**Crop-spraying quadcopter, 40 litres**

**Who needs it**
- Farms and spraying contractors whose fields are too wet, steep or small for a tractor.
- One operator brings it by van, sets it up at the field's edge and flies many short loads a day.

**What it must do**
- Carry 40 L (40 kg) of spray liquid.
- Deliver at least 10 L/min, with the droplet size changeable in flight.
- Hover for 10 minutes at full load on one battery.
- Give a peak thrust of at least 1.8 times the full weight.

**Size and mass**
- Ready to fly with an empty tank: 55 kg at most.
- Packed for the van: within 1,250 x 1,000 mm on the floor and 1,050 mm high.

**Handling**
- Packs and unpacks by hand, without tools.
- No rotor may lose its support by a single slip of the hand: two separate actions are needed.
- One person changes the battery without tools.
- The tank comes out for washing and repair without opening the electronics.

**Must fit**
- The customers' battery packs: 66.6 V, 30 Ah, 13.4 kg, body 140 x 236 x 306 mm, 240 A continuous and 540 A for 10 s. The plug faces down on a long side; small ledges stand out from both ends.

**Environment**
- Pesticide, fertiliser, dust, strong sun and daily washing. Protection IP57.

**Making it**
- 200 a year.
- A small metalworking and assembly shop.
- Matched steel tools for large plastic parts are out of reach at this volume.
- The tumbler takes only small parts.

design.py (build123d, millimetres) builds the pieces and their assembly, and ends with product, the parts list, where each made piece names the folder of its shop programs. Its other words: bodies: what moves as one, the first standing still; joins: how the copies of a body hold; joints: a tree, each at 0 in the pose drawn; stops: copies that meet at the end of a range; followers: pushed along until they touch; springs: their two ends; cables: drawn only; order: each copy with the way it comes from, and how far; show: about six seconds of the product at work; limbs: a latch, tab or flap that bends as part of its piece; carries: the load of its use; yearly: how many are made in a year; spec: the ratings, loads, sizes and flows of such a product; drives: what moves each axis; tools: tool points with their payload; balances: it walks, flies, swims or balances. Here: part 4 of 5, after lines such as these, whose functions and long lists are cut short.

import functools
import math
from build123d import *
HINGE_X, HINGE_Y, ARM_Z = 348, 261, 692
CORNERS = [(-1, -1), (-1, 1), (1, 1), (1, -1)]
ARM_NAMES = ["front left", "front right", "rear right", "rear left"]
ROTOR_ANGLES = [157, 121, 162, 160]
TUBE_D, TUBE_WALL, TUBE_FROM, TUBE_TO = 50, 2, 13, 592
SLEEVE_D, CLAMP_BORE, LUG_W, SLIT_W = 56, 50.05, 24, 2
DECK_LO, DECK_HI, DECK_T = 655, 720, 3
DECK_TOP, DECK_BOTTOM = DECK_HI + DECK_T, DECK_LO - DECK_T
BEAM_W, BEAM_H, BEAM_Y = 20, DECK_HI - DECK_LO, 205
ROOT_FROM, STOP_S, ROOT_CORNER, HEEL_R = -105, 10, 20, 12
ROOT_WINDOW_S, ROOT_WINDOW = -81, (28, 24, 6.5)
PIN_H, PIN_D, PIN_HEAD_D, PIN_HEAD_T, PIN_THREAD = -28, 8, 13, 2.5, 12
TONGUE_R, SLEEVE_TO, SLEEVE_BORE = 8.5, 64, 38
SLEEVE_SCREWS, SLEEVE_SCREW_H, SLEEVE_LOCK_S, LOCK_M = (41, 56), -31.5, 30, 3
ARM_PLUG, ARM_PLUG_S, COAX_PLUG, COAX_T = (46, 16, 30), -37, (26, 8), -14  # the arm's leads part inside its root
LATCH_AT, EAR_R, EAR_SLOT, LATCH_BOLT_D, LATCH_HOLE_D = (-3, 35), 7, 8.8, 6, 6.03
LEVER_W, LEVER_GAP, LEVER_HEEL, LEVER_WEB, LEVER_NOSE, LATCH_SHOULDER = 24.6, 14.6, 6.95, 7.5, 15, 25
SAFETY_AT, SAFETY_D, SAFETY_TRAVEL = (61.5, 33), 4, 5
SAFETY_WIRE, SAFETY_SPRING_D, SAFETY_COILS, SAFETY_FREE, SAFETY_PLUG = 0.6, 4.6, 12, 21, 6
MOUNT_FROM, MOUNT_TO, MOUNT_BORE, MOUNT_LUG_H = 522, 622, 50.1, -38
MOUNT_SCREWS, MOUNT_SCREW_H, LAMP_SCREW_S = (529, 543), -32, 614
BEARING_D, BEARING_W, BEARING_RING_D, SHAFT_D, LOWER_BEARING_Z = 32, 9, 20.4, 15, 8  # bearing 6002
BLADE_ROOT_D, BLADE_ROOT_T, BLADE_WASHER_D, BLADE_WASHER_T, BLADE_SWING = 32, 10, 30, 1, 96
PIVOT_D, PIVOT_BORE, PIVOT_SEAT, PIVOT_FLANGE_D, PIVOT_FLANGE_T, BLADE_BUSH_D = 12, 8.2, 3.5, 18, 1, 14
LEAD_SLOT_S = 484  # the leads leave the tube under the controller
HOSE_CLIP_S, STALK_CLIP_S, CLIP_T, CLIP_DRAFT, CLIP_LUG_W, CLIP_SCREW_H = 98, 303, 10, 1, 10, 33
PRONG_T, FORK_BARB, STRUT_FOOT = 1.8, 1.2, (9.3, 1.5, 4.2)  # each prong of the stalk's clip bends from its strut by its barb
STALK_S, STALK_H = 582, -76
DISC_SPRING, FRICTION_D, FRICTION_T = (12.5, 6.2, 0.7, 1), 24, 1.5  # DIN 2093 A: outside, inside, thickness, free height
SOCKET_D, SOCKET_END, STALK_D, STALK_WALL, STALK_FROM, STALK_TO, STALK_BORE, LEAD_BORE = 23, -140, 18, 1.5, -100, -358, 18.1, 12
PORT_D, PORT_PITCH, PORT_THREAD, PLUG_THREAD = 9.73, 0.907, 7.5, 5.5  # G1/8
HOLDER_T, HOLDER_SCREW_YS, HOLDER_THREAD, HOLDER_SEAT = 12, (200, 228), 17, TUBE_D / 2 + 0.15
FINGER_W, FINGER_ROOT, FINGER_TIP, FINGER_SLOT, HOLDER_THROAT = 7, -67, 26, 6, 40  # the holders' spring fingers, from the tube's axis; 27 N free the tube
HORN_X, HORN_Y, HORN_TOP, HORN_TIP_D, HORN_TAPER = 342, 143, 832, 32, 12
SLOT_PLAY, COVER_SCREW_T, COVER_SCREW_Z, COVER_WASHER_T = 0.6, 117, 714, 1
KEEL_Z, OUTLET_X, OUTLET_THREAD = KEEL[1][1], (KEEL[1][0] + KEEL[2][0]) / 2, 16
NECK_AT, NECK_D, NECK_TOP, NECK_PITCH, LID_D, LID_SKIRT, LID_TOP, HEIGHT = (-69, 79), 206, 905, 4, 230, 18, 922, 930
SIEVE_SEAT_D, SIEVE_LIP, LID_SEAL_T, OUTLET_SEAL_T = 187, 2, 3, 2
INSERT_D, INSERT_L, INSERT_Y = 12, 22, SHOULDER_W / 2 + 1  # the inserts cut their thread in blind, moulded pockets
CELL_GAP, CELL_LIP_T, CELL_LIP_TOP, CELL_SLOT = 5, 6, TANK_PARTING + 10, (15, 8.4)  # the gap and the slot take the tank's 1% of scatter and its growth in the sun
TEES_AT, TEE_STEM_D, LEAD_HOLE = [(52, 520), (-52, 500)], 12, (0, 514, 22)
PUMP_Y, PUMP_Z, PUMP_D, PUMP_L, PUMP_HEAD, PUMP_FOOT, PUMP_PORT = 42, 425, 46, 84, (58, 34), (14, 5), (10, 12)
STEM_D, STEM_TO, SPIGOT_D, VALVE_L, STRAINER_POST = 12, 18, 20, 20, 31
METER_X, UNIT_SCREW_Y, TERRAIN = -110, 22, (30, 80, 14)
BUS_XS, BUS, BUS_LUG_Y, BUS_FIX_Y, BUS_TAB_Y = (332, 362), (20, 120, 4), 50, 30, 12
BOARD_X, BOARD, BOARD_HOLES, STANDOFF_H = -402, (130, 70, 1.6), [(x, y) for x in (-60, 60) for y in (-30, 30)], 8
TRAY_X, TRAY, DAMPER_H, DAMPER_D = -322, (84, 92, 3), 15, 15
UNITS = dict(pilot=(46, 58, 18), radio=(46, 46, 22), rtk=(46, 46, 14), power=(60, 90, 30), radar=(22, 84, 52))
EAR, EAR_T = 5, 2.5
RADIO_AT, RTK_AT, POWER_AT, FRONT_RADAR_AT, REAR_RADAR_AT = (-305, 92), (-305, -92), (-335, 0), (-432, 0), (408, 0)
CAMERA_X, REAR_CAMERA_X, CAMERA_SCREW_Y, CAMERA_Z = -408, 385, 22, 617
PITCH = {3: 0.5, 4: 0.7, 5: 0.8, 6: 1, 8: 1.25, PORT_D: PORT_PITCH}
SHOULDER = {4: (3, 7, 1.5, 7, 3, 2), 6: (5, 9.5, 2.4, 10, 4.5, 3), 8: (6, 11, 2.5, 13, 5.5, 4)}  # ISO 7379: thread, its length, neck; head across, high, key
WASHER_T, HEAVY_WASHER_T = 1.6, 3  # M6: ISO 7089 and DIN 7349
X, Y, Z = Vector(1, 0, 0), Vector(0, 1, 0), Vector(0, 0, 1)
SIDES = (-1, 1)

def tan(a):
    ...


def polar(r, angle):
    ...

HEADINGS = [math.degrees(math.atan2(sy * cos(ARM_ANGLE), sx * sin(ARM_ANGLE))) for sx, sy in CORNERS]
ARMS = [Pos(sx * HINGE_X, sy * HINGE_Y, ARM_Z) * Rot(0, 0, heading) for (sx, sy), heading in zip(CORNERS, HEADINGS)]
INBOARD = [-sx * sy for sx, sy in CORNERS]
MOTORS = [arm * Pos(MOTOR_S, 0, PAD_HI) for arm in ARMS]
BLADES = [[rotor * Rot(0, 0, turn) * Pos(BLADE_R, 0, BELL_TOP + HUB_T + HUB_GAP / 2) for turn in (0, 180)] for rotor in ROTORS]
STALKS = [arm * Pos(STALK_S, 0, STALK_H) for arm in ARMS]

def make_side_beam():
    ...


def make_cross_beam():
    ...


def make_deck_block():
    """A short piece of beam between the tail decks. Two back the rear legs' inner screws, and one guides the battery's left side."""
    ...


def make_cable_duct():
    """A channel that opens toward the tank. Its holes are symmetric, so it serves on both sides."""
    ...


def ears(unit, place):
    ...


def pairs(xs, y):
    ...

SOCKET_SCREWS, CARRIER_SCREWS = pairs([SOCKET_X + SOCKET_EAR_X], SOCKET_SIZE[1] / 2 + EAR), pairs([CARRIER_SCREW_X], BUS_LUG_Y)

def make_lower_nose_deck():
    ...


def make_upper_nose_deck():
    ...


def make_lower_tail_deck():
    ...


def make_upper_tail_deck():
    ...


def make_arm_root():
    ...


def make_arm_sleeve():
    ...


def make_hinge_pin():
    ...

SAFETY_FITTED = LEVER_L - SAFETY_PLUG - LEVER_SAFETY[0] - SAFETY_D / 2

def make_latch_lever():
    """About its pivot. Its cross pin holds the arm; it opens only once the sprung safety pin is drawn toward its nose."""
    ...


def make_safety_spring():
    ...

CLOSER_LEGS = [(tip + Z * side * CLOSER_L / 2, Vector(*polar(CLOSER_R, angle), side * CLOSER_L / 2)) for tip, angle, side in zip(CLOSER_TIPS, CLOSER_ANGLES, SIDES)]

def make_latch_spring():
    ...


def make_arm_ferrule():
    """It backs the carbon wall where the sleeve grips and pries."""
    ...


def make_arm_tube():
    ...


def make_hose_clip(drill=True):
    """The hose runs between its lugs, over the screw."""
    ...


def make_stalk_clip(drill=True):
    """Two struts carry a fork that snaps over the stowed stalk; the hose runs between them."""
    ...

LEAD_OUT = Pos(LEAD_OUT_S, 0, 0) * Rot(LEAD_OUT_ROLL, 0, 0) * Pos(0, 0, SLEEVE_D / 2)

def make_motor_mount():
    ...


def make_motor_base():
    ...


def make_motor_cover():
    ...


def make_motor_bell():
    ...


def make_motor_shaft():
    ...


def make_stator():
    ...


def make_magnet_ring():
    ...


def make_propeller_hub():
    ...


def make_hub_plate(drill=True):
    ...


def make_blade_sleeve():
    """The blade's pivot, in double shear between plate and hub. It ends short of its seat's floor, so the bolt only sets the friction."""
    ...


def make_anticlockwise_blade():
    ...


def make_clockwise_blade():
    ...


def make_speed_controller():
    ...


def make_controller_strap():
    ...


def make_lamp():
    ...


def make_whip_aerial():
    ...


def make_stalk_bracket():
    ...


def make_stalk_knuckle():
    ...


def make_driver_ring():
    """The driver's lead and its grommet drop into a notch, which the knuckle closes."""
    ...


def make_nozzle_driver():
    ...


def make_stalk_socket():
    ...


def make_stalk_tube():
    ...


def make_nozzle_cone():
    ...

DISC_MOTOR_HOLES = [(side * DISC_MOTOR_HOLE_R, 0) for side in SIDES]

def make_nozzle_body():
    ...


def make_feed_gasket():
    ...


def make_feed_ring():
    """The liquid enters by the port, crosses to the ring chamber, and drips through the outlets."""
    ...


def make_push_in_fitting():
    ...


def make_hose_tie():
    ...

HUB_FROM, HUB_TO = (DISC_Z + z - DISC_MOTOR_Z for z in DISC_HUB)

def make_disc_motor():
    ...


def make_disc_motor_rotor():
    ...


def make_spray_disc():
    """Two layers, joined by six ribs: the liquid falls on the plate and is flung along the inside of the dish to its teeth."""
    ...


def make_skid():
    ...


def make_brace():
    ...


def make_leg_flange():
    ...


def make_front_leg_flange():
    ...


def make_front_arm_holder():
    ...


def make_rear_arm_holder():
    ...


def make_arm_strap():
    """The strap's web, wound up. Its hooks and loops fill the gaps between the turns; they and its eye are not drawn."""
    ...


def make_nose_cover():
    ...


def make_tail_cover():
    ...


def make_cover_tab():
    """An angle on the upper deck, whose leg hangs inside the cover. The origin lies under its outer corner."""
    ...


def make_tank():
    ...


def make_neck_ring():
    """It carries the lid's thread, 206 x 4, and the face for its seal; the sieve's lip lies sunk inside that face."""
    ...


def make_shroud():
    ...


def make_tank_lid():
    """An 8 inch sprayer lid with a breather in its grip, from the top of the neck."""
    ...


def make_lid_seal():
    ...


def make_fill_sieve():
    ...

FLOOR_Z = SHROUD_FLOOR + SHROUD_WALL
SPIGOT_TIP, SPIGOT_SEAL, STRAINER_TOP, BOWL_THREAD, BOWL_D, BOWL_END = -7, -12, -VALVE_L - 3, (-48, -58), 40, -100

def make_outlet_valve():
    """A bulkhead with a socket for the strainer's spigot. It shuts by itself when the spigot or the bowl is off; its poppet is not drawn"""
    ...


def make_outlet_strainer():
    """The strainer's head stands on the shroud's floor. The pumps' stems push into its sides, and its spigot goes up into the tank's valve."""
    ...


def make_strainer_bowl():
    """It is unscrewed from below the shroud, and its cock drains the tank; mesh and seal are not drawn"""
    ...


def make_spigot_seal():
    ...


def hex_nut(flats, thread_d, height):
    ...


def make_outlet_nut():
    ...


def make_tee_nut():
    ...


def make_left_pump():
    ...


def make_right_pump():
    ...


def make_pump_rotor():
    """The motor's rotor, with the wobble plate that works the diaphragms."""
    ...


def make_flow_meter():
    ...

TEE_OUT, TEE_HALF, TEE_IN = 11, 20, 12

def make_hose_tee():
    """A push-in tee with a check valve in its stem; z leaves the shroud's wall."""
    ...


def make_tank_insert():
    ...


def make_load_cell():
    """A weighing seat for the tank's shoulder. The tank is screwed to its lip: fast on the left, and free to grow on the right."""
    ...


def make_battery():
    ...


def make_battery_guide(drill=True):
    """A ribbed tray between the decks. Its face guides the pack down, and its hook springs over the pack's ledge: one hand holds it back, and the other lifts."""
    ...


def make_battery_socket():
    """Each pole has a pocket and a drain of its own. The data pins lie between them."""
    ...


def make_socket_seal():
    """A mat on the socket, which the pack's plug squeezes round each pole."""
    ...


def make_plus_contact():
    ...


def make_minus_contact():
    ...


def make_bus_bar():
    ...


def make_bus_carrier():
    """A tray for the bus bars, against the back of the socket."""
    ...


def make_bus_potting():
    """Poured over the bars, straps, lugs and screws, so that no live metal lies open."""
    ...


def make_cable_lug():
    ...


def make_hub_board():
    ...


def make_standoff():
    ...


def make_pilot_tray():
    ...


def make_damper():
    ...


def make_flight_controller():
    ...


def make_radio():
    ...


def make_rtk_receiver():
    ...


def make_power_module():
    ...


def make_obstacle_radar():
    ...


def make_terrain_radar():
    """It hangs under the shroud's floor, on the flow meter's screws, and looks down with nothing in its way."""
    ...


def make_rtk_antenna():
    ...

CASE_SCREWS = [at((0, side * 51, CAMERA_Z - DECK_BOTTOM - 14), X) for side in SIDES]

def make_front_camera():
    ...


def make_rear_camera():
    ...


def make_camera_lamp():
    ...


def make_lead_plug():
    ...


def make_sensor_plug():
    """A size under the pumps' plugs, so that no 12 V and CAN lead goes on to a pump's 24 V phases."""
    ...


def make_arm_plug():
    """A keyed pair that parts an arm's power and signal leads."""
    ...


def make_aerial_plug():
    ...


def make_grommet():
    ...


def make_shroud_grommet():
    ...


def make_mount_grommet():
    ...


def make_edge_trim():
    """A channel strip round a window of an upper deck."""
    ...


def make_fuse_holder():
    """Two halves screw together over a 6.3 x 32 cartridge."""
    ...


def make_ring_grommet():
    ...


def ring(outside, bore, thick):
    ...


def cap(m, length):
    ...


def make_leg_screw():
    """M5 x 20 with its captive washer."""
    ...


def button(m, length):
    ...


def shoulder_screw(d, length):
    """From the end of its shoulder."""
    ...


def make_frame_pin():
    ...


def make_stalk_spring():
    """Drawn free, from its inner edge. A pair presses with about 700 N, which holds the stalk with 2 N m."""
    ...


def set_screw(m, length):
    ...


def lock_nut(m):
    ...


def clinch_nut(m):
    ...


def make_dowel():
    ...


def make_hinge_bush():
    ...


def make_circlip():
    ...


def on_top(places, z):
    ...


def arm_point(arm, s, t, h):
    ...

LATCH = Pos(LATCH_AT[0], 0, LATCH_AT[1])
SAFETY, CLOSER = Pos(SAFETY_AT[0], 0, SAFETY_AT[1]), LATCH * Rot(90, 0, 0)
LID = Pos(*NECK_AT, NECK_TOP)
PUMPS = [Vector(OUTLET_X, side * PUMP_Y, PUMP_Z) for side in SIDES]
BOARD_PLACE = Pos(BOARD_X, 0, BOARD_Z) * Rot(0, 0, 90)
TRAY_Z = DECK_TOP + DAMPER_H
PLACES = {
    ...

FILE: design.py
    "Upper unit screw": on_top(ears("radio", RADIO_AT) + ears("rtk", RTK_AT) + SOCKET_SCREWS, DECK_TOP + EAR_T) + on_top(ears("pilot", (TRAY_X, 0)), TRAY_Z + TRAY[2] + EAR_T),
    "RTK antenna": on_top(pairs([-HORN_X], HORN_Y), DECK_TOP),
}


def placed(name, piece):
    return [place * piece for place in PLACES[name]]


if __name__ == "__main__":
    assembly = Compound(children=[
        *placed("Lower nose deck", make_lower_nose_deck()),  # Lower nose deck
        *placed("Lower tail deck", make_lower_tail_deck()),  # Lower tail deck
        *placed("Upper nose deck", make_upper_nose_deck()),  # Upper nose deck
        *placed("Upper tail deck", make_upper_tail_deck()),  # Upper tail deck
        *placed("Deck nut", clinch_nut(4)),  # Deck nut
        *placed("Edge trim", make_edge_trim()),  # Edge trim
        *placed("Side beam", make_side_beam()),  # Side beam
        *placed("Cross beam", make_cross_beam()),  # Cross beam

        *placed("Deck block", make_deck_block()),  # Deck block
        *placed("Arm root", make_arm_root()),  # Arm root
        *placed("Lower frame screw", cap(5, 14)),  # Lower frame screw
        *placed("Upper frame screw", cap(5, 14)),  # Upper frame screw
        *placed("Lower frame pin", make_frame_pin()),  # Lower frame pin
        *placed("Upper frame pin", make_frame_pin()),  # Upper frame pin
        *placed("Battery guide", make_battery_guide()),  # Battery guide
        *placed("Guide screw", button(4, 14)),  # Guide screw
        *placed("Guide nut", lock_nut(4)),  # Guide nut
        *placed("Load cell", make_load_cell()),  # Load cell
        *placed("Cell screw", cap(5, 20)),  # Cell screw
        *placed("Cable duct", make_cable_duct()),  # Cable duct
        *placed("Duct screw", cap(5, 10)),  # Duct screw
        *placed("Skid", make_skid()),  # Skid
        *placed("Brace", make_brace()),  # Brace
        *placed("Front leg flange", make_front_leg_flange()),  # Front leg flange
        *placed("Leg flange", make_leg_flange()),  # Leg flange
        *placed("Leg screw", make_leg_screw()),  # Leg screw
        *placed("Front arm holder", make_front_arm_holder()),  # Front arm holder
        *placed("Rear arm holder", make_rear_arm_holder()),  # Rear arm holder
        *placed("Holder screw", cap(4, 35)),  # Holder screw
        *placed("Arm strap", make_arm_strap()),  # Arm strap
        *placed("Nose cover", make_nose_cover()),  # Nose cover
        *placed("Tail cover", make_tail_cover()),  # Tail cover
        *placed("Cover tab", make_cover_tab()),  # Cover tab
        *placed("Tab nut", clinch_nut(4)),  # Tab nut
        *placed("Tab screw", button(4, 8)),  # Tab screw
        *placed("Cover washer", ring(10, 4.2, COVER_WASHER_T)),  # Cover washer
        *placed("Cover screw", button(4, 8)),  # Cover screw
        *placed("Hinge pin", make_hinge_pin()),  # Hinge pin
        *placed("Pin washer", ring(10, 5.3, 1)),  # Pin washer
        *placed("Pin screw", button(5, 10)),  # Pin screw
        *placed("Latch lever", make_latch_lever()),  # Latch lever
        *placed("Latch pin", make_dowel()),  # Latch pin
        *placed("Latch spring", make_latch_spring()),  # Latch spring
        *placed("Latch bolt", shoulder_screw(LATCH_BOLT_D, LATCH_SHOULDER)),  # Latch bolt
        *placed("Latch washer", ring(10, 5.3, 1)),  # Latch washer
        *placed("Latch nut", lock_nut(5)),  # Latch nut
        *placed("Safety pin", shoulder_screw(SAFETY_D, LATCH_SHOULDER)),  # Safety pin
        *placed("Safety nut", hex_nut(5.5, 3, 6)),  # Safety nut
        *placed("Safety spring", make_safety_spring()),  # Safety spring
        *placed("Spring plug", set_screw(SAFETY_PLUG, SAFETY_PLUG)),  # Spring plug
        *placed("Arm plug", make_arm_plug()),  # Arm plug
        *placed("Aerial plug", make_aerial_plug()),  # Aerial plug
        *placed("Arm sleeve", make_arm_sleeve()),  # Arm sleeve
        *placed("Hinge bush", make_hinge_bush()),  # Hinge bush
        *placed("Arm tube", make_arm_tube()),  # Arm tube
        *placed("Arm ferrule", make_arm_ferrule()),  # Arm ferrule
        *placed("Clamp screw", cap(4, 20)),  # Clamp screw
        *placed("Lock screw", button(LOCK_M, 8)),  # Lock screw
        *placed("Hose clip", make_hose_clip()),  # Hose clip
        *placed("Stalk clip", make_stalk_clip()),  # Stalk clip
        *placed("Clip screw", button(3, 16)),  # Clip screw
        *placed("Hose clip screw", button(3, 30)),  # Hose clip screw
        *placed("Clip nut", lock_nut(3)),  # Clip nut
        *placed("Motor mount", make_motor_mount()),  # Motor mount
        *placed("Mount grommet", make_mount_grommet()),  # Mount grommet
        *placed("Speed controller", make_speed_controller()),  # Speed controller
        *placed("Controller strap", make_controller_strap()),  # Controller strap
        *placed("Strap screw", cap(4, 20)),  # Strap screw
        *placed("Red lamp", make_lamp()),  # Red lamp
        *placed("Green lamp", make_lamp()),  # Green lamp
        *placed("Lamp screw", button(3, 10)),  # Lamp screw
        *placed("Whip aerial", make_whip_aerial()),  # Whip aerial
        *placed("Motor base", make_motor_base()),  # Motor base
        *placed("Base screw", cap(4, 14)),  # Base screw
        *placed("Stator", make_stator()),  # Stator
        *placed("Bearing outer ring", ring(BEARING_D, BEARING_RING_D + 0.1, BEARING_W)),  # Bearing outer ring
        *placed("Bearing inner ring", ring(BEARING_RING_D, SHAFT_D, BEARING_W)),  # Bearing inner ring
        *placed("Motor cover", make_motor_cover()),  # Motor cover
        *placed("Motor cover screw", button(3, 6)),  # Motor cover screw
        *placed("Motor bell", make_motor_bell()),  # Motor bell
        *placed("Magnet ring", make_magnet_ring()),  # Magnet ring
        *placed("Motor shaft", make_motor_shaft()),  # Motor shaft
        *placed("Circlip", make_circlip()),  # Circlip
        *placed("Propeller hub", make_propeller_hub()),  # Propeller hub
        *placed("Hub plate", make_hub_plate()),  # Hub plate
        *placed("Hub screw", cap(4, 35)),  # Hub screw
        *placed("Blade sleeve", make_blade_sleeve()),  # Blade sleeve
        *placed("Blade bolt", cap(8, 30)),  # Blade bolt
        *placed("Blade nut", hex_nut(13, 8, 4)),  # Blade nut
        *placed("Blade washer", ring(BLADE_WASHER_D, PIVOT_D + 0.2, BLADE_WASHER_T)),  # Blade washer
        *placed("Clockwise blade", make_clockwise_blade()),  # Clockwise blade
        *placed("Anticlockwise blade", make_anticlockwise_blade()),  # Anticlockwise blade
        *placed("Blade bush", ring(BLADE_BUSH_D, PIVOT_D, BLADE_ROOT_T)),  # Blade bush
        *placed("Stalk bracket", make_stalk_bracket()),  # Stalk bracket
        *placed("Bracket screw", cap(4, 12)),  # Bracket screw
        *placed("Stalk bolt", button(6, 40)),  # Stalk bolt
        *placed("Stalk nut", lock_nut(6)),  # Stalk nut
        *placed("Stalk washer", ring(FRICTION_D, 6.2, FRICTION_T)),  # Stalk washer
        *placed("Stalk spring", make_stalk_spring()),  # Stalk spring
        *placed("Stalk knuckle", make_stalk_knuckle()),  # Stalk knuckle
        *placed("Driver ring", make_driver_ring()),  # Driver ring
        *placed("Ring grommet", make_ring_grommet()),  # Ring grommet
        *placed("Nozzle driver", make_nozzle_driver()),  # Nozzle driver
        *placed("Nozzle plug", make_lead_plug()),  # Nozzle plug
        *placed("Stalk socket", make_stalk_socket()),  # Stalk socket
        *placed("Ring screw", cap(3, 30)),  # Ring screw
        *placed("Stalk tube", make_stalk_tube()),  # Stalk tube
        *placed("Hose tie", make_hose_tie()),  # Hose tie
        *placed("Nozzle cone", make_nozzle_cone()),  # Nozzle cone
        *placed("Nozzle body", make_nozzle_body()),  # Nozzle body
        *placed("Nozzle screw", cap(3, 50)),  # Nozzle screw
        *placed("Disc motor", make_disc_motor()),  # Disc motor
        *placed("Disc motor rotor", make_disc_motor_rotor()),  # Disc motor rotor
        *placed("Disc motor screw", cap(3, 6)),  # Disc motor screw
        *placed("Feed gasket", make_feed_gasket()),  # Feed gasket
        *placed("Feed ring", make_feed_ring()),  # Feed ring
        *placed("Passage plug", set_screw(4, 4)),  # Passage plug
        *placed("Push-in fitting", make_push_in_fitting()),  # Push-in fitting
        *placed("Spray disc", make_spray_disc()),  # Spray disc
        *placed("Disc nut", lock_nut(4)),  # Disc nut
        *placed("Tank", make_tank()),  # Tank
        *placed("Neck ring", make_neck_ring()),  # Neck ring
        *placed("Fill sieve", make_fill_sieve()),  # Fill sieve
        *placed("Lid seal", make_lid_seal()),  # Lid seal
        *placed("Tank lid", make_tank_lid()),  # Tank lid
        *placed("Outlet valve", make_outlet_valve()),  # Outlet valve
        *placed("Outlet strainer", make_outlet_strainer()),  # Outlet strainer
        *placed("Spigot seal", make_spigot_seal()),  # Spigot seal
        *placed("Strainer bowl", make_strainer_bowl()),  # Strainer bowl
        *placed("Outlet seal", ring(26, OUTLET_THREAD, OUTLET_SEAL_T)),  # Outlet seal
        *placed("Outlet nut", make_outlet_nut()),  # Outlet nut
        *placed("Tank insert", make_tank_insert()),  # Tank insert
        *placed("Tank spacer", ring(INSERT_D, 6.4, CELL_GAP)),  # Tank spacer
        *placed("Tank washer", ring(17, 6.4, HEAVY_WASHER_T)),  # Tank washer
        *placed("Tank screw", button(6, 25)),  # Tank screw
        *placed("Tank pin", shoulder_screw(8, 16)),  # Tank pin
        *placed("Shroud", make_shroud()),  # Shroud
        *placed("Shroud washer", ring(12, 6.4, WASHER_T)),  # Shroud washer
        *placed("Shroud screw", button(6, 12)),  # Shroud screw
        *placed("Left pump", make_left_pump()),  # Left pump
        *placed("Right pump", make_right_pump()),  # Right pump
        *placed("Left pump rotor", make_pump_rotor()),  # Left pump rotor
        *placed("Right pump rotor", make_pump_rotor()),  # Right pump rotor
        *placed("Flow meter", make_flow_meter()),  # Flow meter
        *placed("Terrain radar", make_terrain_radar()),  # Terrain radar
        *placed("Radar screw", button(4, 25)),  # Radar screw
        *placed("Floor screw", button(4, 10)),  # Floor screw
        *placed("Hose tee", make_hose_tee()),  # Hose tee
        *placed("Tee nut", make_tee_nut()),  # Tee nut
        *placed("Shroud grommet", make_shroud_grommet()),  # Shroud grommet
        *placed("Battery", make_battery()),  # Battery
        *placed("Battery socket", make_battery_socket()),  # Battery socket
        *placed("Socket seal", make_socket_seal()),  # Socket seal
        *placed("Plus contact", make_plus_contact()),  # Plus contact
        *placed("Minus contact", make_minus_contact()),  # Minus contact
        *placed("Bus carrier", make_bus_carrier()),  # Bus carrier
        *placed("Carrier screw", cap(4, 20)),  # Carrier screw
        *placed("Bus bar", make_bus_bar()),  # Bus bar
        *placed("Bar nut", clinch_nut(5)),  # Bar nut
        *placed("Bar screw", cap(4, 12)),  # Bar screw
        *placed("Cable lug", make_cable_lug()),  # Cable lug
        *placed("Terminal screw", cap(5, 10)),  # Terminal screw
        *placed("Bus potting", make_bus_potting()),  # Bus potting
        *placed("Fuse holder", make_fuse_holder()),  # Fuse holder
        *placed("Power module", make_power_module()),  # Power module
        *placed("Obstacle radar", make_obstacle_radar()),  # Obstacle radar
        *placed("Lower unit screw", cap(3, 6)),  # Lower unit screw
        *placed("Front camera", make_front_camera()),  # Front camera
        *placed("Camera lamp", make_camera_lamp()),  # Camera lamp
        *placed("Camera lens", make_camera_lamp()),  # Camera lens
        *placed("Case screw", button(3, 6)),  # Case screw
        *placed("Rear camera", make_rear_camera()),  # Rear camera
        *placed("Camera screw", cap(4, 10)),  # Camera screw
        *placed("Grommet", make_grommet()),  # Grommet
        *placed("Lead plug", make_lead_plug()),  # Lead plug
        *placed("Sensor plug", make_sensor_plug()),  # Sensor plug
        *placed("Standoff", make_standoff()),  # Standoff
        *placed("Hub board", make_hub_board()),  # Hub board
        *placed("Board screw", cap(3, 6)),  # Board screw
        *placed("Damper", make_damper()),  # Damper
        *placed("Pilot tray", make_pilot_tray()),  # Pilot tray
        *placed("Tray screw", button(4, 8)),  # Tray screw
        *placed("Flight controller", make_flight_controller()),  # Flight controller
        *placed("Radio", make_radio()),  # Radio
        *placed("RTK receiver", make_rtk_receiver()),  # RTK receiver
        *placed("Upper unit screw", cap(3, 6)),  # Upper unit screw
        *placed("RTK antenna", make_rtk_antenna()),  # RTK antenna
    ])


# ---------------------------------------------------------------- the product


def xyz(point):
    return [round(v, 3) for v in Vector(point)]


def way(place, local=Z):
    """The direction of a vector of that place."""
    return xyz((place * Pos(local)).position - place.position)


def copies(*names):
    return [f"{name}-{k + 1}" for name in names for k in range(len(PLACES[name]))]


def of_arm(arm, *names):
    """That arm's share of the copies of pieces that all four arms have."""
    return [copy for name in names for k, copy in enumerate(copies(name)) if k * 4 // len(PLACES[name]) == arm]


def one(arm, name):
    return of_arm(arm, name)[0]


def lamp_of(arm):
    return copies("Red lamp", "Green lamp")[arm]


def aerials_of(arm):
    return [f"Whip aerial-{arm // 2 + 1}"] if arm % 2 else []


def blades_of(arm):
    return copies("Anticlockwise blade" if arm % 2 else "Clockwise blade")[arm // 2 * 2:][:2]


def holder_of(arm):
    return ["Front arm holder-1", "Front arm holder-2", "Rear arm holder-1", "Rear arm holder-2"][arm]


def place_of(copy):
    name, number = copy.rsplit("-", 1)
    return PLACES[name][int(number) - 1]


def at_end(end, name):
    return [copy for copy in copies(name) if place_of(copy).position.X * end > 0]


def bar_of(nut):
    return f"Bus bar-{BUS_XS.index(round(place_of(nut).position.X)) + 1}"


def pinned_by(pin):
    """The deck and the beam or root that a frame pin is driven into."""
    x, y, _ = place_of(pin).position
    member = f"Side beam-{1 + (y < 0)}" if abs(abs(y) - BEAM_Y) < 0.1 else one(CORNERS.index((math.copysign(1, x), math.copysign(1, y))), "Arm root")
    return [f"{pin.split()[0]} {'nose' if x < 0 else 'tail'} deck-1", member]


def thread(male, d, start, end, pitch=None):
    return {"male": male, "d": d, "pitch": pitch or PITCH[d], "from": xyz(start), "to": xyz(end)}


def tapped_from(d, points, run):
    return [thread(False, d, p, Vector(p) + run) for p in points]


def pump_threads(hand):
    return tapped_from(4, [(side * PUMP_FOOT[0], hand * PUMP_FOOT[1], FLOOR_Z - PUMP_Z) for side in SIDES], 10 * Z)


def shoulder_thread(d):
    m, length, neck = SHOULDER[d][:3]
    return [thread(True, m, (0, 0, -neck), (0, 0, -length))]


def made(name, material, finish, **more):
    return {name: {"folder": name.lower().replace(" ", "_"), "material": material, "finish": finish, **more}}


def bought(name, what, material, finish, grams, **more):
    return {name: {"bought": what, "material": material, "finish": finish, "grams": grams, **more}}


ALLOY, SHEET_ALLOY, SECTION_ALLOY, STAINLESS = "aluminium 6061-T6", "aluminium 5052-H32", "aluminium 6063-T6", "stainless steel 304"
BLACK, OLIVE, POWDER, PLASTIC, YELLOW, CARBON = "#151517 anodised aluminium", "#27331b anodised aluminium", "black paint", "black plastic", "#e6c200 plastic", "#17181a plastic"
MOTOR_SET = "frameless outrunner motor set 111 x 22, 60 rpm/V, 66.6 V, 2.8 kW rated, 7.6 kW peak"
DISC_MOTOR = "sealed brushless motor 35 x 29, 66.6 V 250 W, 14000 rpm, 5 mm D shaft"  # 3.25 L/min at the rim's 64 m/s take 0.15 N m and 220 W
SOCKET = "blade socket 80 V, 300 A continuous and 600 A for 10 s, two floating poles with copper straps, four data pins"
PUMP = "self-priming diaphragm pump with brushless motor 24 V 100 W, 8 L/min at 2 bar"
STRAINER = "suction strainer, 100 mesh, with a 20 mm spigot, two 12 mm push-in ports and a screwed bowl with a drain cock"
FRONT_CAMERA_UNIT = "720p Ethernet camera with two lamps, 12 V 12 W"
PLUG = "sealed circular plug and socket M12, 4 pins, 8 A"
LAMP_THREADS = [thread(False, 3, *[(0, side * r, LAMP_SCREW_S - MOUNT_TO) for r in (TUBE_D / 2, TUBE_D / 2 - 8)]) for side in SIDES]

pieces = {
    **made("Lower nose deck", ALLOY, BLACK), **made("Lower tail deck", ALLOY, BLACK), **made("Upper nose deck", ALLOY, BLACK), **made("Upper tail deck", ALLOY, BLACK),
    **made("Side beam", ALLOY, OLIVE), **made("Cross beam", ALLOY, OLIVE), **made("Deck block", ALLOY, OLIVE), **made("Cable duct", SECTION_ALLOY, OLIVE), **made("Battery guide", "PA6", PLASTIC),
    **made("Skid", ALLOY, POWDER), **made("Brace", ALLOY, POWDER), **made("Front leg flange", ALLOY, POWDER), **made("Leg flange", ALLOY, POWDER),
    **made("Front arm holder", "acetal (POM)", PLASTIC), **made("Rear arm holder", "acetal (POM)", PLASTIC),
    **made("Nose cover", "ASA", YELLOW), **made("Tail cover", "ASA", YELLOW), **made("Cover tab", SHEET_ALLOY, BLACK),
    **made("Arm root", ALLOY, BLACK), **made("Arm sleeve", ALLOY, BLACK), **made("Hinge pin", "stainless steel 420", "stainless steel"), **made("Latch lever", ALLOY, BLACK),
    **made("Latch spring", STAINLESS, "stainless steel"), **made("Safety spring", STAINLESS, "stainless steel"), **made("Arm ferrule", ALLOY, BLACK),
    **made("Hose clip", "PA6", PLASTIC), **made("Stalk clip", "PA6", PLASTIC), **made("Motor mount", ALLOY, BLACK), **made("Controller strap", ALLOY, BLACK),
    **made("Motor base", ALLOY, BLACK), **made("Motor cover", ALLOY, BLACK), **made("Motor bell", ALLOY, BLACK), **made("Motor shaft", STAINLESS, "stainless steel"),
    **made("Propeller hub", ALLOY, BLACK), **made("Hub plate", ALLOY, BLACK), **made("Blade sleeve", STAINLESS, "stainless steel"),
    **made("Stalk bracket", ALLOY, BLACK), **made("Stalk knuckle", ALLOY, BLACK), **made("Driver ring", ALLOY, "aluminium"), **made("Stalk socket", ALLOY, BLACK),
    **made("Nozzle cone", ALLOY, BLACK), **made("Nozzle body", ALLOY, "aluminium"), **made("Feed gasket", "rubber FKM", "black rubber"), **made("Feed ring", ALLOY, BLACK),
    **made("Spray disc", "acetal (POM)", PLASTIC),
    **made("Tank", "HDPE", "white plastic"), **made("Neck ring", "HDPE", "white plastic", threads=[thread(True, NECK_D, (0, 0, -LID_SKIRT), (0, 0, -1.5), NECK_PITCH)]),
    **made("Shroud", "ABS", PLASTIC), **made("Bus carrier", "phenolic laminate", PLASTIC), **made("Bus bar", "copper", "tin"),
    **made("Hub board", "FR4", "green"), **made("Pilot tray", ALLOY, BLACK),
    **bought("Arm tube", "roll-wrapped carbon tube 50 x 46 with a glass ply inside and out, cut and drilled to order", "carbon fibre", CARBON, 272),
    **bought("Stalk tube", "roll-wrapped carbon tube 18 x 15", "carbon fibre", CARBON, 31),
    **bought("Arm strap", "back-to-back hook-and-loop strap 20 x 550 with a sewn eye", "nylon", PLASTIC, 8, flexible=True),
    **bought("Hinge bush", "flanged composite bush 8 x 10 x 9.5, flange 15", "mild steel strip with sintered bronze and PTFE lining", "tin-plated steel", 2.75),
    **bought("Stator", MOTOR_SET, "electrical steel and copper", "copper", 900),
    **bought("Magnet ring", MOTOR_SET, "steel and neodymium magnets", "black paint", 310),
    **bought("Circlip", "shaft circlip DIN 471 15 x 1, groove 14.3 x 1.1", "spring steel", "blackened spring steel", 0.72),
    **bought("Speed controller", "potted speed controller 80 V 150 A, PWM, with a 12 V lamp outlet and a fused 66.6 V 8 A nozzle outlet that passes a second PWM channel on", "aluminium", BLACK, 330),
    **bought("Arm plug", "sealed keyed plug and socket 80 V, two poles of 90 A continuous and 180 A peak, four signal pins", "PA6 and copper", PLASTIC, 42),
    **bought("Aerial plug", "sealed SMA plug and socket", "nickel-plated brass", "nickel", 6),
    **bought("Latch bolt", "shoulder screw 6 x 25, M5, ISO 7379, stainless", "stainless steel", "stainless steel", 9.2, threads=shoulder_thread(LATCH_BOLT_D)),
    **bought("Safety pin", "shoulder screw 4 x 25, M3, stainless", "stainless steel", "stainless steel", 3.6, threads=shoulder_thread(SAFETY_D)),
    **bought("Leg screw", "hexagon socket screw M5 x 20 with captive washer, stainless", "stainless steel", "stainless steel", 4.9, threads=[thread(True, 5, (0, 0, -2), (0, 0, -20))]),
    **bought("Safety nut", "hexagon standoff M3 x 6, tapped through, stainless", "stainless steel", "stainless steel", 0.9, threads=[thread(False, 3, (0, 0, 0), (0, 0, 6))]),
    **{key: value for level in ("Lower", "Upper") for key, value in bought(f"{level} frame pin", "slotted spring pin DIN 1481 8 x 10, heavy duty, stainless", "stainless spring steel", "stainless steel", 2.2).items()},
    **bought("Red lamp", "red navigation lamp 12 V 3 W, for a 50 mm clamp", "PC", "red plastic", 45, threads=LAMP_THREADS),
    **bought("Green lamp", "green navigation lamp 12 V 3 W, for a 50 mm clamp", "PC", "green plastic", 45, threads=LAMP_THREADS),
    **bought("Whip aerial", "whip aerial 2.4 GHz, M4 stud", "TPU", PLASTIC, 12, threads=[thread(True, 4, (0, 0, 0), (0, 0, 6))]),
    **bought("Clockwise blade", "folding propeller blade 48 x 11 inch, clockwise", "carbon-filled nylon", CARBON, 215),
    **bought("Anticlockwise blade", "folding propeller blade 48 x 11 inch, anticlockwise", "carbon-filled nylon", CARBON, 215),
    **bought("Blade washer", "nylon thrust washer 12.2 x 30 x 1", "nylon", "white plastic", 0.67),
    **bought("Blade bush", "wrapped composite bush 12 x 14 x 10", "mild steel strip with sintered bronze and PTFE lining", "tin-plated steel", 3.06),
    **bought("Stalk washer", "fibre friction washer 6.2 x 24 x 1.5", "phenolic laminate", PLASTIC, 0.9),
    **bought("Stalk spring", "disc spring DIN 2093 A, 12.5 x 6.2 x 0.7, 660 N, stainless", "stainless spring steel", "stainless steel", 0.5, flexible=True),
    **bought("Cover washer", "rubber washer for M4, 4.2 x 10 x 1, EPDM", "rubber EPDM", "black rubber", 0.08),
    **bought("Hose tie", "nylon cable tie 3.6 mm", "PA6", "white plastic", 0.4, flexible=True),
    **bought("Nozzle driver", "potted brushless driver 80 V 8 A, PWM, off without a signal", "epoxy", PLASTIC, 20),
    **bought("Disc motor", DISC_MOTOR, "steel and copper", "black paint", 85, threads=tapped_from(3, [(x, y, 0) for x, y in DISC_MOTOR_HOLES], 4.5 * Z)),
    **bought("Disc motor rotor", DISC_MOTOR, "stainless steel", "stainless steel", 38, threads=[thread(True, 4, (0, 0, HUB_TO + 0.3), (0, 0, HUB_TO - 7))]),
    **bought("Passage plug", "set screw ISO 4026 M4 x 4, A4, coated with thread sealant", "stainless steel 316", "stainless steel", 0.3, threads=[thread(True, 4, (0, 0, 0), (0, 0, -4))]),
    **bought("Push-in fitting", "push-in water fitting G1/8, 8 mm tube, straight, 10 bar, FKM seals", "stainless steel", "stainless steel", 14, threads=[thread(True, PORT_D, (0, 0, 0), (0, 0, -6))]),
    **bought("Tank lid", "8 inch sprayer lid with breather", "PP", "#1f2a17 plastic", 300, threads=[thread(False, NECK_D, (0, 0, -LID_SKIRT), (0, 0, 0), NECK_PITCH)]),
    **bought("Lid seal", "flat seal for an 8 inch sprayer lid, FKM", "rubber FKM", "black rubber", 36),
    **bought("Fill sieve", "basket sieve for an 8 inch filler", "PP", "white plastic", 110),
    **bought("Outlet valve", "self-closing bulkhead socket M16 x 1.5 for a 20 mm spigot", "PP", PLASTIC, 14, threads=[thread(True, OUTLET_THREAD, (0, 0, 0), (0, 0, 14), 1.5)]),
    **bought("Outlet strainer", STRAINER, "PP", PLASTIC, 48,
             threads=[*tapped_from(4, [(side * STRAINER_POST, 0, FLOOR_Z - KEEL_Z) for side in SIDES], 10 * Z), thread(False, BOWL_D, *[(0, 0, z) for z in BOWL_THREAD], 2)]),
    **bought("Strainer bowl", STRAINER, "PP", PLASTIC, 30, threads=[thread(True, BOWL_D, *[(0, 0, z) for z in BOWL_THREAD], 2)]),
    **bought("Spigot seal", "O-ring 16 x 2, FKM", "rubber FKM", "black rubber", 0.3),
    **bought("Outlet seal", "flat seal 16 x 26 x 2, FKM", "rubber FKM", "black rubber", 1.2),
    **bought("Outlet nut", "bulkhead nut M16 x 1.5", "PP", PLASTIC, 2, threads=[thread(False, OUTLET_THREAD, (0, 0, 0), (0, 0, 8), 1.5)]),
    **bought("Tank insert", "self-tapping insert for plastics M6, outside 12 x 1.5, 22 long, stainless", "stainless steel", "stainless steel", 12,
             threads=[thread(True, INSERT_D, (0, 0, 0), (0, 0, -INSERT_L), -1.5), thread(False, 6, (0, 0, 0), (0, 0, -INSERT_L))]),
    **bought("Tank spacer", "round spacer M6 x 5, bore 6.4, outside 12, stainless", "stainless steel", "stainless steel", 3.2),
    **bought("Tank washer", "heavy washer DIN 7349 M6, 17 x 3, stainless", "stainless steel", "stainless steel", 4.6),
    **bought("Tank pin", "shoulder screw 8 x 16, M6, ISO 7379, stainless", "stainless steel", "stainless steel", 13.5, threads=shoulder_thread(8)),
    **bought("Left pump", f"{PUMP}, left hand", "PP, aluminium and copper", PLASTIC, 330, threads=pump_threads(-1)),
    **bought("Right pump", f"{PUMP}, right hand", "PP, aluminium and copper", PLASTIC, 330, threads=pump_threads(1)),
    **bought("Left pump rotor", f"{PUMP}, left hand", "stainless steel and magnets", "stainless steel", 120),
    **bought("Right pump rotor", f"{PUMP}, right hand", "stainless steel and magnets", "stainless steel", 120),
    **bought("Flow meter", "two-channel magnetic flow meter 12 V, 0.5 to 10 L/min, CAN", "PP", PLASTIC, 150, threads=tapped_from(4, [(0, side * UNIT_SCREW_Y, 0) for side in SIDES], 12 * Z)),
    **bought("Terrain radar", "terrain radar 60 GHz, 12 V 2 W, CAN", "PC", PLASTIC, 60),
    **bought("Hose tee", "push-in panel tee 8 mm with a check valve that opens at 0.3 bar", "acetal (POM)", "white plastic", 14, threads=[thread(True, TEE_STEM_D, (0, 0, 0), (0, 0, -TEE_IN), 1)]),
    **bought("Tee nut", "plastic bulkhead nut M12 x 1", "acetal (POM)", "white plastic", 0.5, threads=[thread(False, TEE_STEM_D, (0, 0, 0), (0, 0, 4), 1)]),
    **bought("Load cell", "weighing seat 30 kg, strain gauge bridge", "aluminium", BLACK, 75),
    **bought("Battery", "smart lithium battery 18S 66.6 V 30 Ah, 240 A rated, 540 A for 10 s, with protection, thermistor, fuse, power switch and CAN", "lithium cells in a case", "#1c1d1f plastic", 13400),
    **bought("Battery socket", SOCKET, "PA6-GF30", PLASTIC, 55), **bought("Plus contact", SOCKET, "copper", "silver", 23), **bought("Minus contact", SOCKET, "copper", "silver", 32),
    **bought("Socket seal", "self-adhesive silicone mat for the blade socket, 2 thick", "silicone", "black rubber", 2.4),
    **bought("Bus potting", "two-part polyurethane potting resin, black, V0", "polyurethane resin", PLASTIC, 150),
    **bought("Cable lug", "crimp lug M5 for 25 mm2", "copper", "tin", 12),
    **bought("Power module", "potted power module 66.6 V to 12 V 10 A and, by a converter of its own, to 5 V 3 A, each fused, with two 24 V 100 W pump drivers", "aluminium", BLACK, 260),
    **bought("Obstacle radar", "obstacle radar 77 GHz, 12 V 3 W, CAN", "PC", PLASTIC, 120),
    **bought("Front camera", FRONT_CAMERA_UNIT, "aluminium", BLACK, 190,
             threads=tapped_from(4, [(0, side * CAMERA_SCREW_Y, 0) for side in SIDES], -10 * Z) + tapped_from(3, [screw_.position for screw_ in CASE_SCREWS], -8 * X)),
    **bought("Rear camera", "720p Ethernet camera with two lamps, 12 V 6 W", "aluminium", BLACK, 90, threads=tapped_from(4, [(0, side * CAMERA_SCREW_Y, 0) for side in SIDES], -10 * Z)),
    **bought("Camera lamp", FRONT_CAMERA_UNIT, "PC", "white plastic", 1.5),
    **bought("Camera lens", FRONT_CAMERA_UNIT, "glass", "#20262e plastic", 3),
    **bought("Grommet", "rubber grommet for a 16 mm hole, 3 mm panel", "rubber", "black rubber", 1.4, flexible=True),
    **bought("Shroud grommet", "rubber grommet for a 22 mm hole, 2 mm panel", "rubber", "black rubber", 2.5, flexible=True),
    **bought("Ring grommet", "rubber grommet for a 6 mm hole, 2.5 mm panel", "rubber", "black rubber", 0.2, flexible=True),
    **bought("Mount grommet", "rubber grommet for a 10 mm hole, 3.5 mm panel", "rubber", "black rubber", 0.5, flexible=True),
    **bought("Edge trim", "rubber edge trim for a 3 mm panel, 180 long", "rubber EPDM", "black rubber", 3.5, flexible=True),
    **bought("Fuse holder", "sealed in-line fuse holder with a 6.3 x 32 fuse, 15 A 125 V DC", "PA6", PLASTIC, 12),
    **bought("Lead plug", PLUG, "nickel-plated brass", "nickel", 18), **bought("Nozzle plug", PLUG, "TPU and brass", PLASTIC, 14),
    **bought("Sensor plug", "sealed circular plug and socket M8, A-coded, 4 pins, 30 V 3 A", "nickel-plated brass", "nickel", 10),
    **bought("Standoff", "brass board pillar M3 x 8, male and female", "brass", "brass", 1.78,
             threads=[thread(True, 3, (0, 0, 0), (0, 0, -6)), thread(False, 3, (0, 0, STANDOFF_H), (0, 0, 2))]),
    **bought("Damper", "silicone damper 15 x 15 M4, stud and tapped hole", "silicone and steel", "grey plastic", 6,
             threads=[thread(True, 4, (0, 0, 0), (0, 0, -6)), thread(False, 4, (0, 0, DAMPER_H), (0, 0, DAMPER_H - 5.5))]),
    **bought("Flight controller", "sealed flight controller 5 V 5 W with two supply inputs, three inertial units, two barometers, two CAN buses, eight PWM outputs", "aluminium", "#8a1c1c paint", 95),
    **bought("Radio", "sealed control and video radio 2.4 GHz, 12 V 8 W, CAN, two Ethernet inputs", "aluminium", BLACK, 75),
    **bought("RTK receiver", "sealed dual-antenna RTK receiver 12 V 2 W, CAN", "aluminium", BLACK, 50),
    **bought("RTK antenna", "helical RTK antenna, M4 stud", "PC", PLASTIC, 30, threads=[thread(True, 4, (0, 0, 0), (0, 0, -6))]),
    # Fasteners in the spray are stainless.
    **{name: {"bought": size, **({"material": "stainless steel", "finish": "stainless steel"} if "stainless" in size else {})} for size, names in {
        "ISO4762 M5x14": ["Lower frame screw", "Upper frame screw"],
        "ISO4762 M5x20": ["Cell screw"],
        "ISO4762 M5x10": ["Duct screw", "Terminal screw"],
        "ISO4762 M4x35 stainless": ["Holder screw", "Hub screw"],
        "ISO4762 M4x20 stainless": ["Clamp screw", "Strap screw"],
        "ISO4762 M4x20": ["Carrier screw"],
        "ISO4762 M4x14": ["Base screw"],
        "ISO4762 M4x12": ["Bracket screw", "Bar screw"],
        "ISO4762 M4x10": ["Camera screw"],
        "ISO4762 M3x50 stainless": ["Nozzle screw"],
        "ISO4762 M3x30 stainless": ["Ring screw"],
        "ISO4762 M3x6 stainless": ["Disc motor screw"],
        "ISO4762 M3x6": ["Lower unit screw", "Upper unit screw", "Board screw"],
        "ISO4762 M8x30 stainless": ["Blade bolt"],
        "ISO4035 M8 stainless": ["Blade nut"],
        "ISO7380 M6x40 stainless": ["Stalk bolt"],
        "ISO7380 M6x25 stainless": ["Tank screw"],
        "ISO7380 M6x12 stainless": ["Shroud screw"],
        "ISO7380 M5x10 stainless": ["Pin screw"],
        "ISO7380 M4x25 stainless": ["Radar screw"],
        "ISO7380 M4x14": ["Guide screw"],
        "ISO7380 M4x10 stainless": ["Floor screw"],
        "ISO7380 M4x8 stainless": ["Cover screw"],
        "ISO7380 M4x8": ["Tab screw", "Tray screw"],
        "ISO7380 M3x30 stainless": ["Hose clip screw"],
        "ISO7380 M3x16 stainless": ["Clip screw"],
        "ISO7380 M3x10 stainless": ["Lamp screw"],
        "ISO7380 M3x8 stainless": ["Lock screw"],
        "ISO7380 M3x6 stainless": ["Case screw"],
        "ISO7380 M3x6": ["Motor cover screw"],
        "ISO4026 M6x6 stainless": ["Spring plug"],
        "ISO10511 M3 stainless": ["Clip nut"],
        "ISO10511 M4 stainless": ["Disc nut"],
        "ISO10511 M4": ["Guide nut"],
        "ISO7040 M5 stainless": ["Latch nut"],
        "ISO7040 M6 stainless": ["Stalk nut"],
        "CLINCH M4": ["Tab nut", "Deck nut"],
        "CLINCH M5": ["Bar nut"],
        "ISO7089 M5 stainless": ["Pin washer", "Latch washer"],
        "ISO7089 M6 stainless": ["Shroud washer"],
        "ISO2338 5x24": ["Latch pin"],
        "BEARING 6002": ["Bearing outer ring", "Bearing inner ring"],
    }.items() for name in names},
}

bodies = {"frame": [], "lid": copies("Tank lid", "Lid seal"), "left pump": copies("Left pump rotor"), "right pump": copies("Right pump rotor")}
# Screws in tapped holes are set with thread-locker, which no join names
joins = [
    *[[skid, brace, "weld"] for skid in copies("Skid") for brace in copies("Brace")],
    *[[flange, f"Skid-{2 - k % 2}", "weld"] for k, flange in enumerate(copies("Front leg flange", "Leg flange"))],
    *[[strap, f"Skid-{1 + k // 2}", "tie"] for k, strap in enumerate(copies("Arm strap"))],
    *[[pin, member, "press"] for pin in copies("Lower frame pin", "Upper frame pin") for member in pinned_by(pin)],
    *[["Tank-1", cell, "rests"] for cell in copies("Load cell")],
    *[[nut, f"Upper {name} deck-1", "press"] for name, end in (("nose", -1), ("tail", 1)) for nut in at_end(end, "Deck nut")],
    *[[nut, bar_of(nut), "press"] for nut in copies("Bar nut")],
    ["Battery-1", "Battery guide-1", "snap"], ["Socket seal-1", "Battery socket-1", "glue"], ["Bus potting-1", "Bus carrier-1", "glue"],
    ["Neck ring-1", "Tank-1", "weld"],  # spun on until the faces melt, with no filler
    ["Fill sieve-1", "Neck ring-1", "rests"], ["Lid seal-1", "Tank lid-1", "press"],
]
joints = [
    {"name": "lid", "type": "screw", "on": "frame", "moves": "lid", "at": xyz(LID.position), "axis": [0, 0, 1], "pitch": NECK_PITCH, "range": [0, 360 * LID_SKIRT / NECK_PITCH], "comes_out": True},
    *[{"name": body, "type": "hinge", "on": "frame", "moves": body, "at": xyz(point), "axis": [0, 1, 0]} for body, point in zip(("left pump", "right pump"), PUMPS)],
]
drives = [{"joint": f"{hand} pump", "by": copies(f"{hand.title()} pump", f"{hand.title()} pump rotor"), "rated": 0.2, "peak": 0.4, "speed": 3500 * 6} for hand in ("left", "right")]
stops, limbs, followers, springs, STOWED, FOLDED_BLADE = [], [], [], [], [], 84

for arm, name in enumerate(ARM_NAMES):
    fold, latch, safety, rotor, stalk, disc, *blades = (f"{name} {body}" for body in ("arm", "latch", "safety", "rotor", "stalk", "disc", "blade 1", "blade 2"))
    drawn = f"{safety}.slide"
    bodies |= {
        fold: of_arm(arm, "Arm sleeve", "Hinge bush", "Arm tube", "Arm ferrule", "Clamp screw", "Lock screw", "Hose clip", "Stalk clip", "Clip screw", "Hose clip screw", "Clip nut", "Motor mount", "Mount grommet",
                     "Speed controller", "Controller strap", "Strap screw", "Lamp screw", "Motor base", "Base screw", "Stator", "Bearing outer ring", "Motor cover", "Motor cover screw",
                     "Stalk bracket", "Bracket screw", "Stalk bolt", "Stalk nut", "Stalk washer", "Stalk spring")
        + [lamp_of(arm), *aerials_of(arm)],
        latch: of_arm(arm, "Latch lever", "Latch pin", "Safety spring", "Spring plug"),
        safety: of_arm(arm, "Safety pin", "Safety nut"),
        rotor: of_arm(arm, "Motor bell", "Magnet ring", "Motor shaft", "Bearing inner ring", "Circlip", "Propeller hub", "Hub plate", "Hub screw", "Blade sleeve", "Blade bolt", "Blade nut", "Blade washer"),
        stalk: of_arm(arm, "Stalk knuckle", "Driver ring", "Ring grommet", "Nozzle driver", "Nozzle plug", "Stalk socket", "Ring screw", "Stalk tube", "Hose tie", "Nozzle cone", "Nozzle body", "Nozzle screw", "Disc motor", "Disc motor screw",
                      "Feed gasket", "Feed ring", "Passage plug", "Push-in fitting"),
        disc: of_arm(arm, "Disc motor rotor", "Spray disc", "Disc nut"),
        **{body: [copy, bush] for body, copy, bush in zip(blades, blades_of(arm), of_arm(arm, "Blade bush"))},
    }
    for holder_name, held, kind in [
        ("Cover tab", "Tab nut", "press"), ("Arm sleeve", "Hinge bush", "press"), ("Arm tube", "Arm sleeve", "clamp"), ("Arm tube", "Motor mount", "clamp"), ("Arm tube", "Hose clip", "clamp"), ("Arm tube", "Stalk clip", "clamp"),
        ("Arm tube", "Controller strap", "clamp"), ("Arm tube", "Arm ferrule", "glue"), ("Latch lever", "Latch pin", "press"), ("Motor base", "Bearing outer ring", "press"), ("Motor base", "Stator", "glue"),
        ("Motor shaft", "Bearing inner ring", "press"), ("Motor shaft", "Circlip", "snap"), ("Motor bell", "Motor shaft", "press"), ("Motor bell", "Magnet ring", "glue"),
        ("Stalk knuckle", "Nozzle driver", "glue"), ("Stalk tube", "Stalk socket", "glue"), ("Stalk tube", "Nozzle cone", "glue"), ("Stalk tube", "Hose tie", "tie"),
    ]:
        joins += [[copy, one(arm, holder_name), kind] for copy in of_arm(arm, held)]
    joins += [[bush, copy, "press"] for bush, copy in zip(of_arm(arm, "Blade bush"), blades_of(arm))]
    # For transport the hub is set across the arm, and both blades lie back along it.
    STOWED.append({rotor: round((HEADINGS[arm] + 90 - ROTOR_ANGLES[arm] + 180) % 360 - 180, 1), blades[0]: FOLDED_BLADE, blades[1]: -FOLDED_BLADE, stalk: 90, drawn: SAFETY_TRAVEL, latch: 90})
    across = way(ARMS[arm], Y)
    joints += [
        {"name": fold, "type": "hinge", "on": "frame", "moves": fold, "at": xyz(arm_point(arm, 0, 0, PIN_H)), "axis": across, "range": [0, 90], "after": STOWED[arm],
         "holds_by": [one(arm, "Latch pin"), one(arm, "Arm sleeve")]},
        {"name": latch, "type": "hinge", "on": "frame", "moves": latch, "at": xyz((ARMS[arm] * LATCH).position), "axis": way(ARMS[arm], -Y), "range": [0, 90], "after": {drawn: SAFETY_TRAVEL},
         "holds_by": [one(arm, "Safety pin"), one(arm, "Arm sleeve")]},
        # The safety pin is round, and free to roll in its slots.
        {"name": safety, "type": "turn-slide", "on": latch, "moves": safety, "at": xyz((ARMS[arm] * SAFETY).position), "axis": way(ARMS[arm], X), "about": across, "range": {"slide": [0, SAFETY_TRAVEL]}},
        {"name": rotor, "type": "hinge", "on": fold, "moves": rotor, "at": xyz(MOTORS[arm].position), "axis": [0, 0, 1]},
        *[{"name": body, "type": "hinge", "on": rotor, "moves": body, "at": xyz(place.position), "axis": [0, 0, 1], "range": [-BLADE_SWING, BLADE_SWING], "holds_by": [washer, copy]}
          for body, place, washer, copy in zip(blades, BLADES[arm], of_arm(arm, "Blade washer")[1::-1], blades_of(arm))],
        {"name": stalk, "type": "hinge", "on": fold, "moves": stalk, "at": xyz(STALKS[arm].position), "axis": across, "range": [0, 90], "holds_by": [one(arm, "Stalk spring"), one(arm, "Stalk knuckle")]},
        {"name": disc, "type": "hinge", "on": stalk, "moves": disc, "at": xyz(STALKS[arm].position), "axis": [0, 0, 1]},
    ]
    stops += [
        {"joint": fold, "at": 0, "between": of_arm(arm, "Arm sleeve", "Arm root")},
        {"joint": fold, "at": 90, "between": [one(arm, "Arm tube"), holder_of(arm)]},
        {"joint": latch, "at": 0, "between": of_arm(arm, "Latch lever", "Arm sleeve")},
        {"joint": latch, "at": 90, "between": of_arm(arm, "Latch lever", "Arm root")},
        *[{"joint": drawn, "at": end, "between": of_arm(arm, "Safety pin", "Latch lever")} for end in (0, SAFETY_TRAVEL)],
        {"joint": stalk, "at": 0, "between": of_arm(arm, "Stalk knuckle", "Stalk bracket")},
        {"joint": stalk, "at": 90, "between": of_arm(arm, "Stalk tube", "Stalk clip")},
        *[{"joint": body, "at": side * BLADE_SWING, "between": [copy, one(arm, "Propeller hub")]} for body, copy in zip(blades, blades_of(arm)) for side in SIDES],
    ]
    root_tip, lever_tip = (xyz((ARMS[arm] * CLOSER * Pos(tip)).position) for tip, _ in CLOSER_LEGS)
    pin_end, plug_end = (xyz((place_of(one(arm, "Safety spring")) * Pos(0, 0, z)).position) for z in (-SAFETY_D / 2, SAFETY_FITTED))
    springs += [
        {"copy": one(arm, "Latch spring"), "from": ["frame", root_tip], "to": [latch, lever_tip]},
        {"copy": one(arm, "Safety spring"), "from": [safety, pin_end], "to": [latch, plug_end]},
    ]
    for side, hand in zip(SIDES, ("first", "second")):
        prong, root = f"{name} {hand} prong", side * (STRUT_FOOT[2] + 0.3)
        near, far = sorted((root, side * STALK_D))
        limbs.append({"name": prong, "of": one(arm, "Stalk clip"), "box": [[-CLIP_T, near, STALK_H - 15], [CLIP_T, far, STALK_H + 10]],
                      "at": xyz(arm_point(arm, STALK_CLIP_S, root, STALK_H + STALK_D / 2)), "axis": way(ARMS[arm], side * X), "range": [0, 7]})
        finger, root, fork_place = f"{name} {hand} finger", FINGER_ROOT + FINGER_SLOT / 2, place_of(holder_of(arm))
        near, far = sorted((side * (HOLDER_THROAT / 2 - 0.5), side * (HOLDER_SEAT + FINGER_W + 1)))
        limbs.append({"name": finger, "of": holder_of(arm), "box": [[root, near, -HOLDER_T], [FINGER_TIP + 1, far, HOLDER_T]],
                      "at": xyz((fork_place * Pos(root, side * (HOLDER_SEAT + FINGER_W / 2))).position), "axis": way(fork_place, side * Z), "range": [0, 4.1]})
        followers += [{"joint": prong, "between": [prong, one(arm, "Stalk tube")], "toward": -1}, {"joint": finger, "between": [finger, one(arm, "Arm tube")], "toward": -1}]
    drives += [
        {"joint": rotor, "by": of_arm(arm, "Stator", "Magnet ring"), "rated": 11, "peak": 22, "speed": 3300 * 6},
        {"joint": disc, "by": of_arm(arm, "Disc motor", "Disc motor rotor"), "rated": 0.17, "peak": 0.34, "speed": 14000 * 6},
    ]

BEND = 3.2  # a lead's bend radius, in diameters
LEAD, PLUS, HOSE = "black rubber", "red rubber", "clear"


def cable(d, finish, *runs):
    """Straights between corners, joined by bends. Each run is a body and the corners that it carries."""
    corners = [(body, Vector(point)) for body, *points in runs for point in points]
    ways = [(b - a).normalized() for (_, a), (_, b) in zip(corners, corners[1:])]
    through = [(*corners[0], ways[0])]
    for (body, point), before, after in zip(corners[1:], ways, ways[1:]):
        lead_in = BEND * d * tan(before.get_angle(after) / 2)
        through += [(body, point - before * lead_in, before), (body, point + after * lead_in, after)] if lead_in > 0.2 else [(body, point, after)]
    through.append((*corners[-1], ways[-1]))
    return {"d": d, "finish": finish, "through": [[body, xyz(point), xyz(direction)] for body, point, direction in through]}


def along(arm, *points):
    return [arm_point(arm, *point) for point in points]


def on_stalk(arm, *points):
    return [(STALKS[arm] * Pos(*point)).position for point in points]


COIL_FROM, COIL_PITCH, COIL_TURNS, COIL_R = 90, 110, 3, 17


def up_arm(arm, d, finish, start, t, h, phase, *onward):
    """From a plug in the root, through the hinge and the tube, into the controller or onward. A loose coil in the tube gives 80 mm; the fold takes 55."""
    coil = [(COIL_FROM + COIL_PITCH * k / 4, *polar(COIL_R, phase + 90 * k)) for k in range(4 * COIL_TURNS + 1)]
    into_controller = [(LEAD_SLOT_S - 1.6 * h, t, h), (LEAD_SLOT_S - 1.6 * h, t, TUBE_D / 2 + 2)]
    return cable(d, finish, ("frame", *along(arm, start)), (f"{ARM_NAMES[arm]} arm", *along(arm, (SLEEVE_TO, t, h), *coil, (coil[-1][0] + 24, t, h), *(onward or into_controller))))


def through_plug(arm, d, finish, h, phase, way_in):
    """A lead's two lengths, one on each side of the arm's plug."""
    inner, outer = ((ARM_PLUG_S + side * ARM_PLUG[0] / 2, 0, h) for side in SIDES)
    return [cable(d, finish, ("frame", *way_in, *along(arm, inner))), up_arm(arm, d, finish, outer, 0, h, phase)]


def out_of_mount(shift):
    """Along the tube, and out through the mount's grommet."""
    return [tuple((LEAD_OUT * Pos(shift, 0, z)).position) for z in (-SLEEVE_D / 2 - 4, 16)]


def into_root(arm, h):
    """A rear arm's leads enter by the window in the root's side; a front arm's by its open end."""
    return along(arm, (ROOT_WINDOW_S, INBOARD[arm] * 50, h), (ROOT_WINDOW_S, 0, h)) if arm > 1 else along(arm, (ROOT_FROM + 4, 0, h))


DUCT_LANES = [(210.2, 639.8), (204, 639.8), (198, 639.8), (210.5, 645.6), (204.5, 645.4), (198.5, 646), (211, 651), (205, 651.3)]


def past_tank(side, lane, z):
    """From the tail to the nose: through the gap beside the tank and along the duct, in one of its lanes."""
    y, low = DUCT_LANES[lane]
    gap = 178 + (y - 198) / 2
    return [(x, side * y, z) for x, y, z in ((160, gap, z), (112, gap, z), (70, gap, low), (20, y, low), (-95, y, low), (-140, gap, low), (-190, gap, z), (-225, gap, z))]


def past_block(arm, t, z):
    """On from the duct, inside the rear leg's deck block, and into the open end of a rear root."""
    side = CORNERS[arm][1]
    return [(180, side * (163 - t * side / 2), z), (255, side * (160 - t * side / 2), ARM_Z), *along(arm, (ROOT_FROM - 14, t, 0))]


def at_port(port, height=7):
    return (BOARD_PLACE * Pos(*port, BOARD[2] + height)).position


def from_port(port, x, y, top=772):
    """Up from a socket of the hub board, over, and down toward that place."""
    start = at_port(port)
    return [start, (start.X, start.Y, top), (x, y, top)]


def beside_unit(unit, place, z, end, y=0):
    """The floor of a socket in a boxed unit that stands at height z."""
    return Vector(place[0] + end * (UNITS[unit][0] / 2 - 2), place[1] + y, z + UNITS[unit][2] / 2)


def pilot(end, y=0):
    return beside_unit("pilot", (TRAY_X, 0), TRAY_Z + TRAY[2], end, y)


def radio(end, y=0):
    return beside_unit("radio", RADIO_AT, DECK_TOP, end, y)


def power(end, y=0):
    return beside_unit("power", POWER_AT, DECK_LO, end, y)
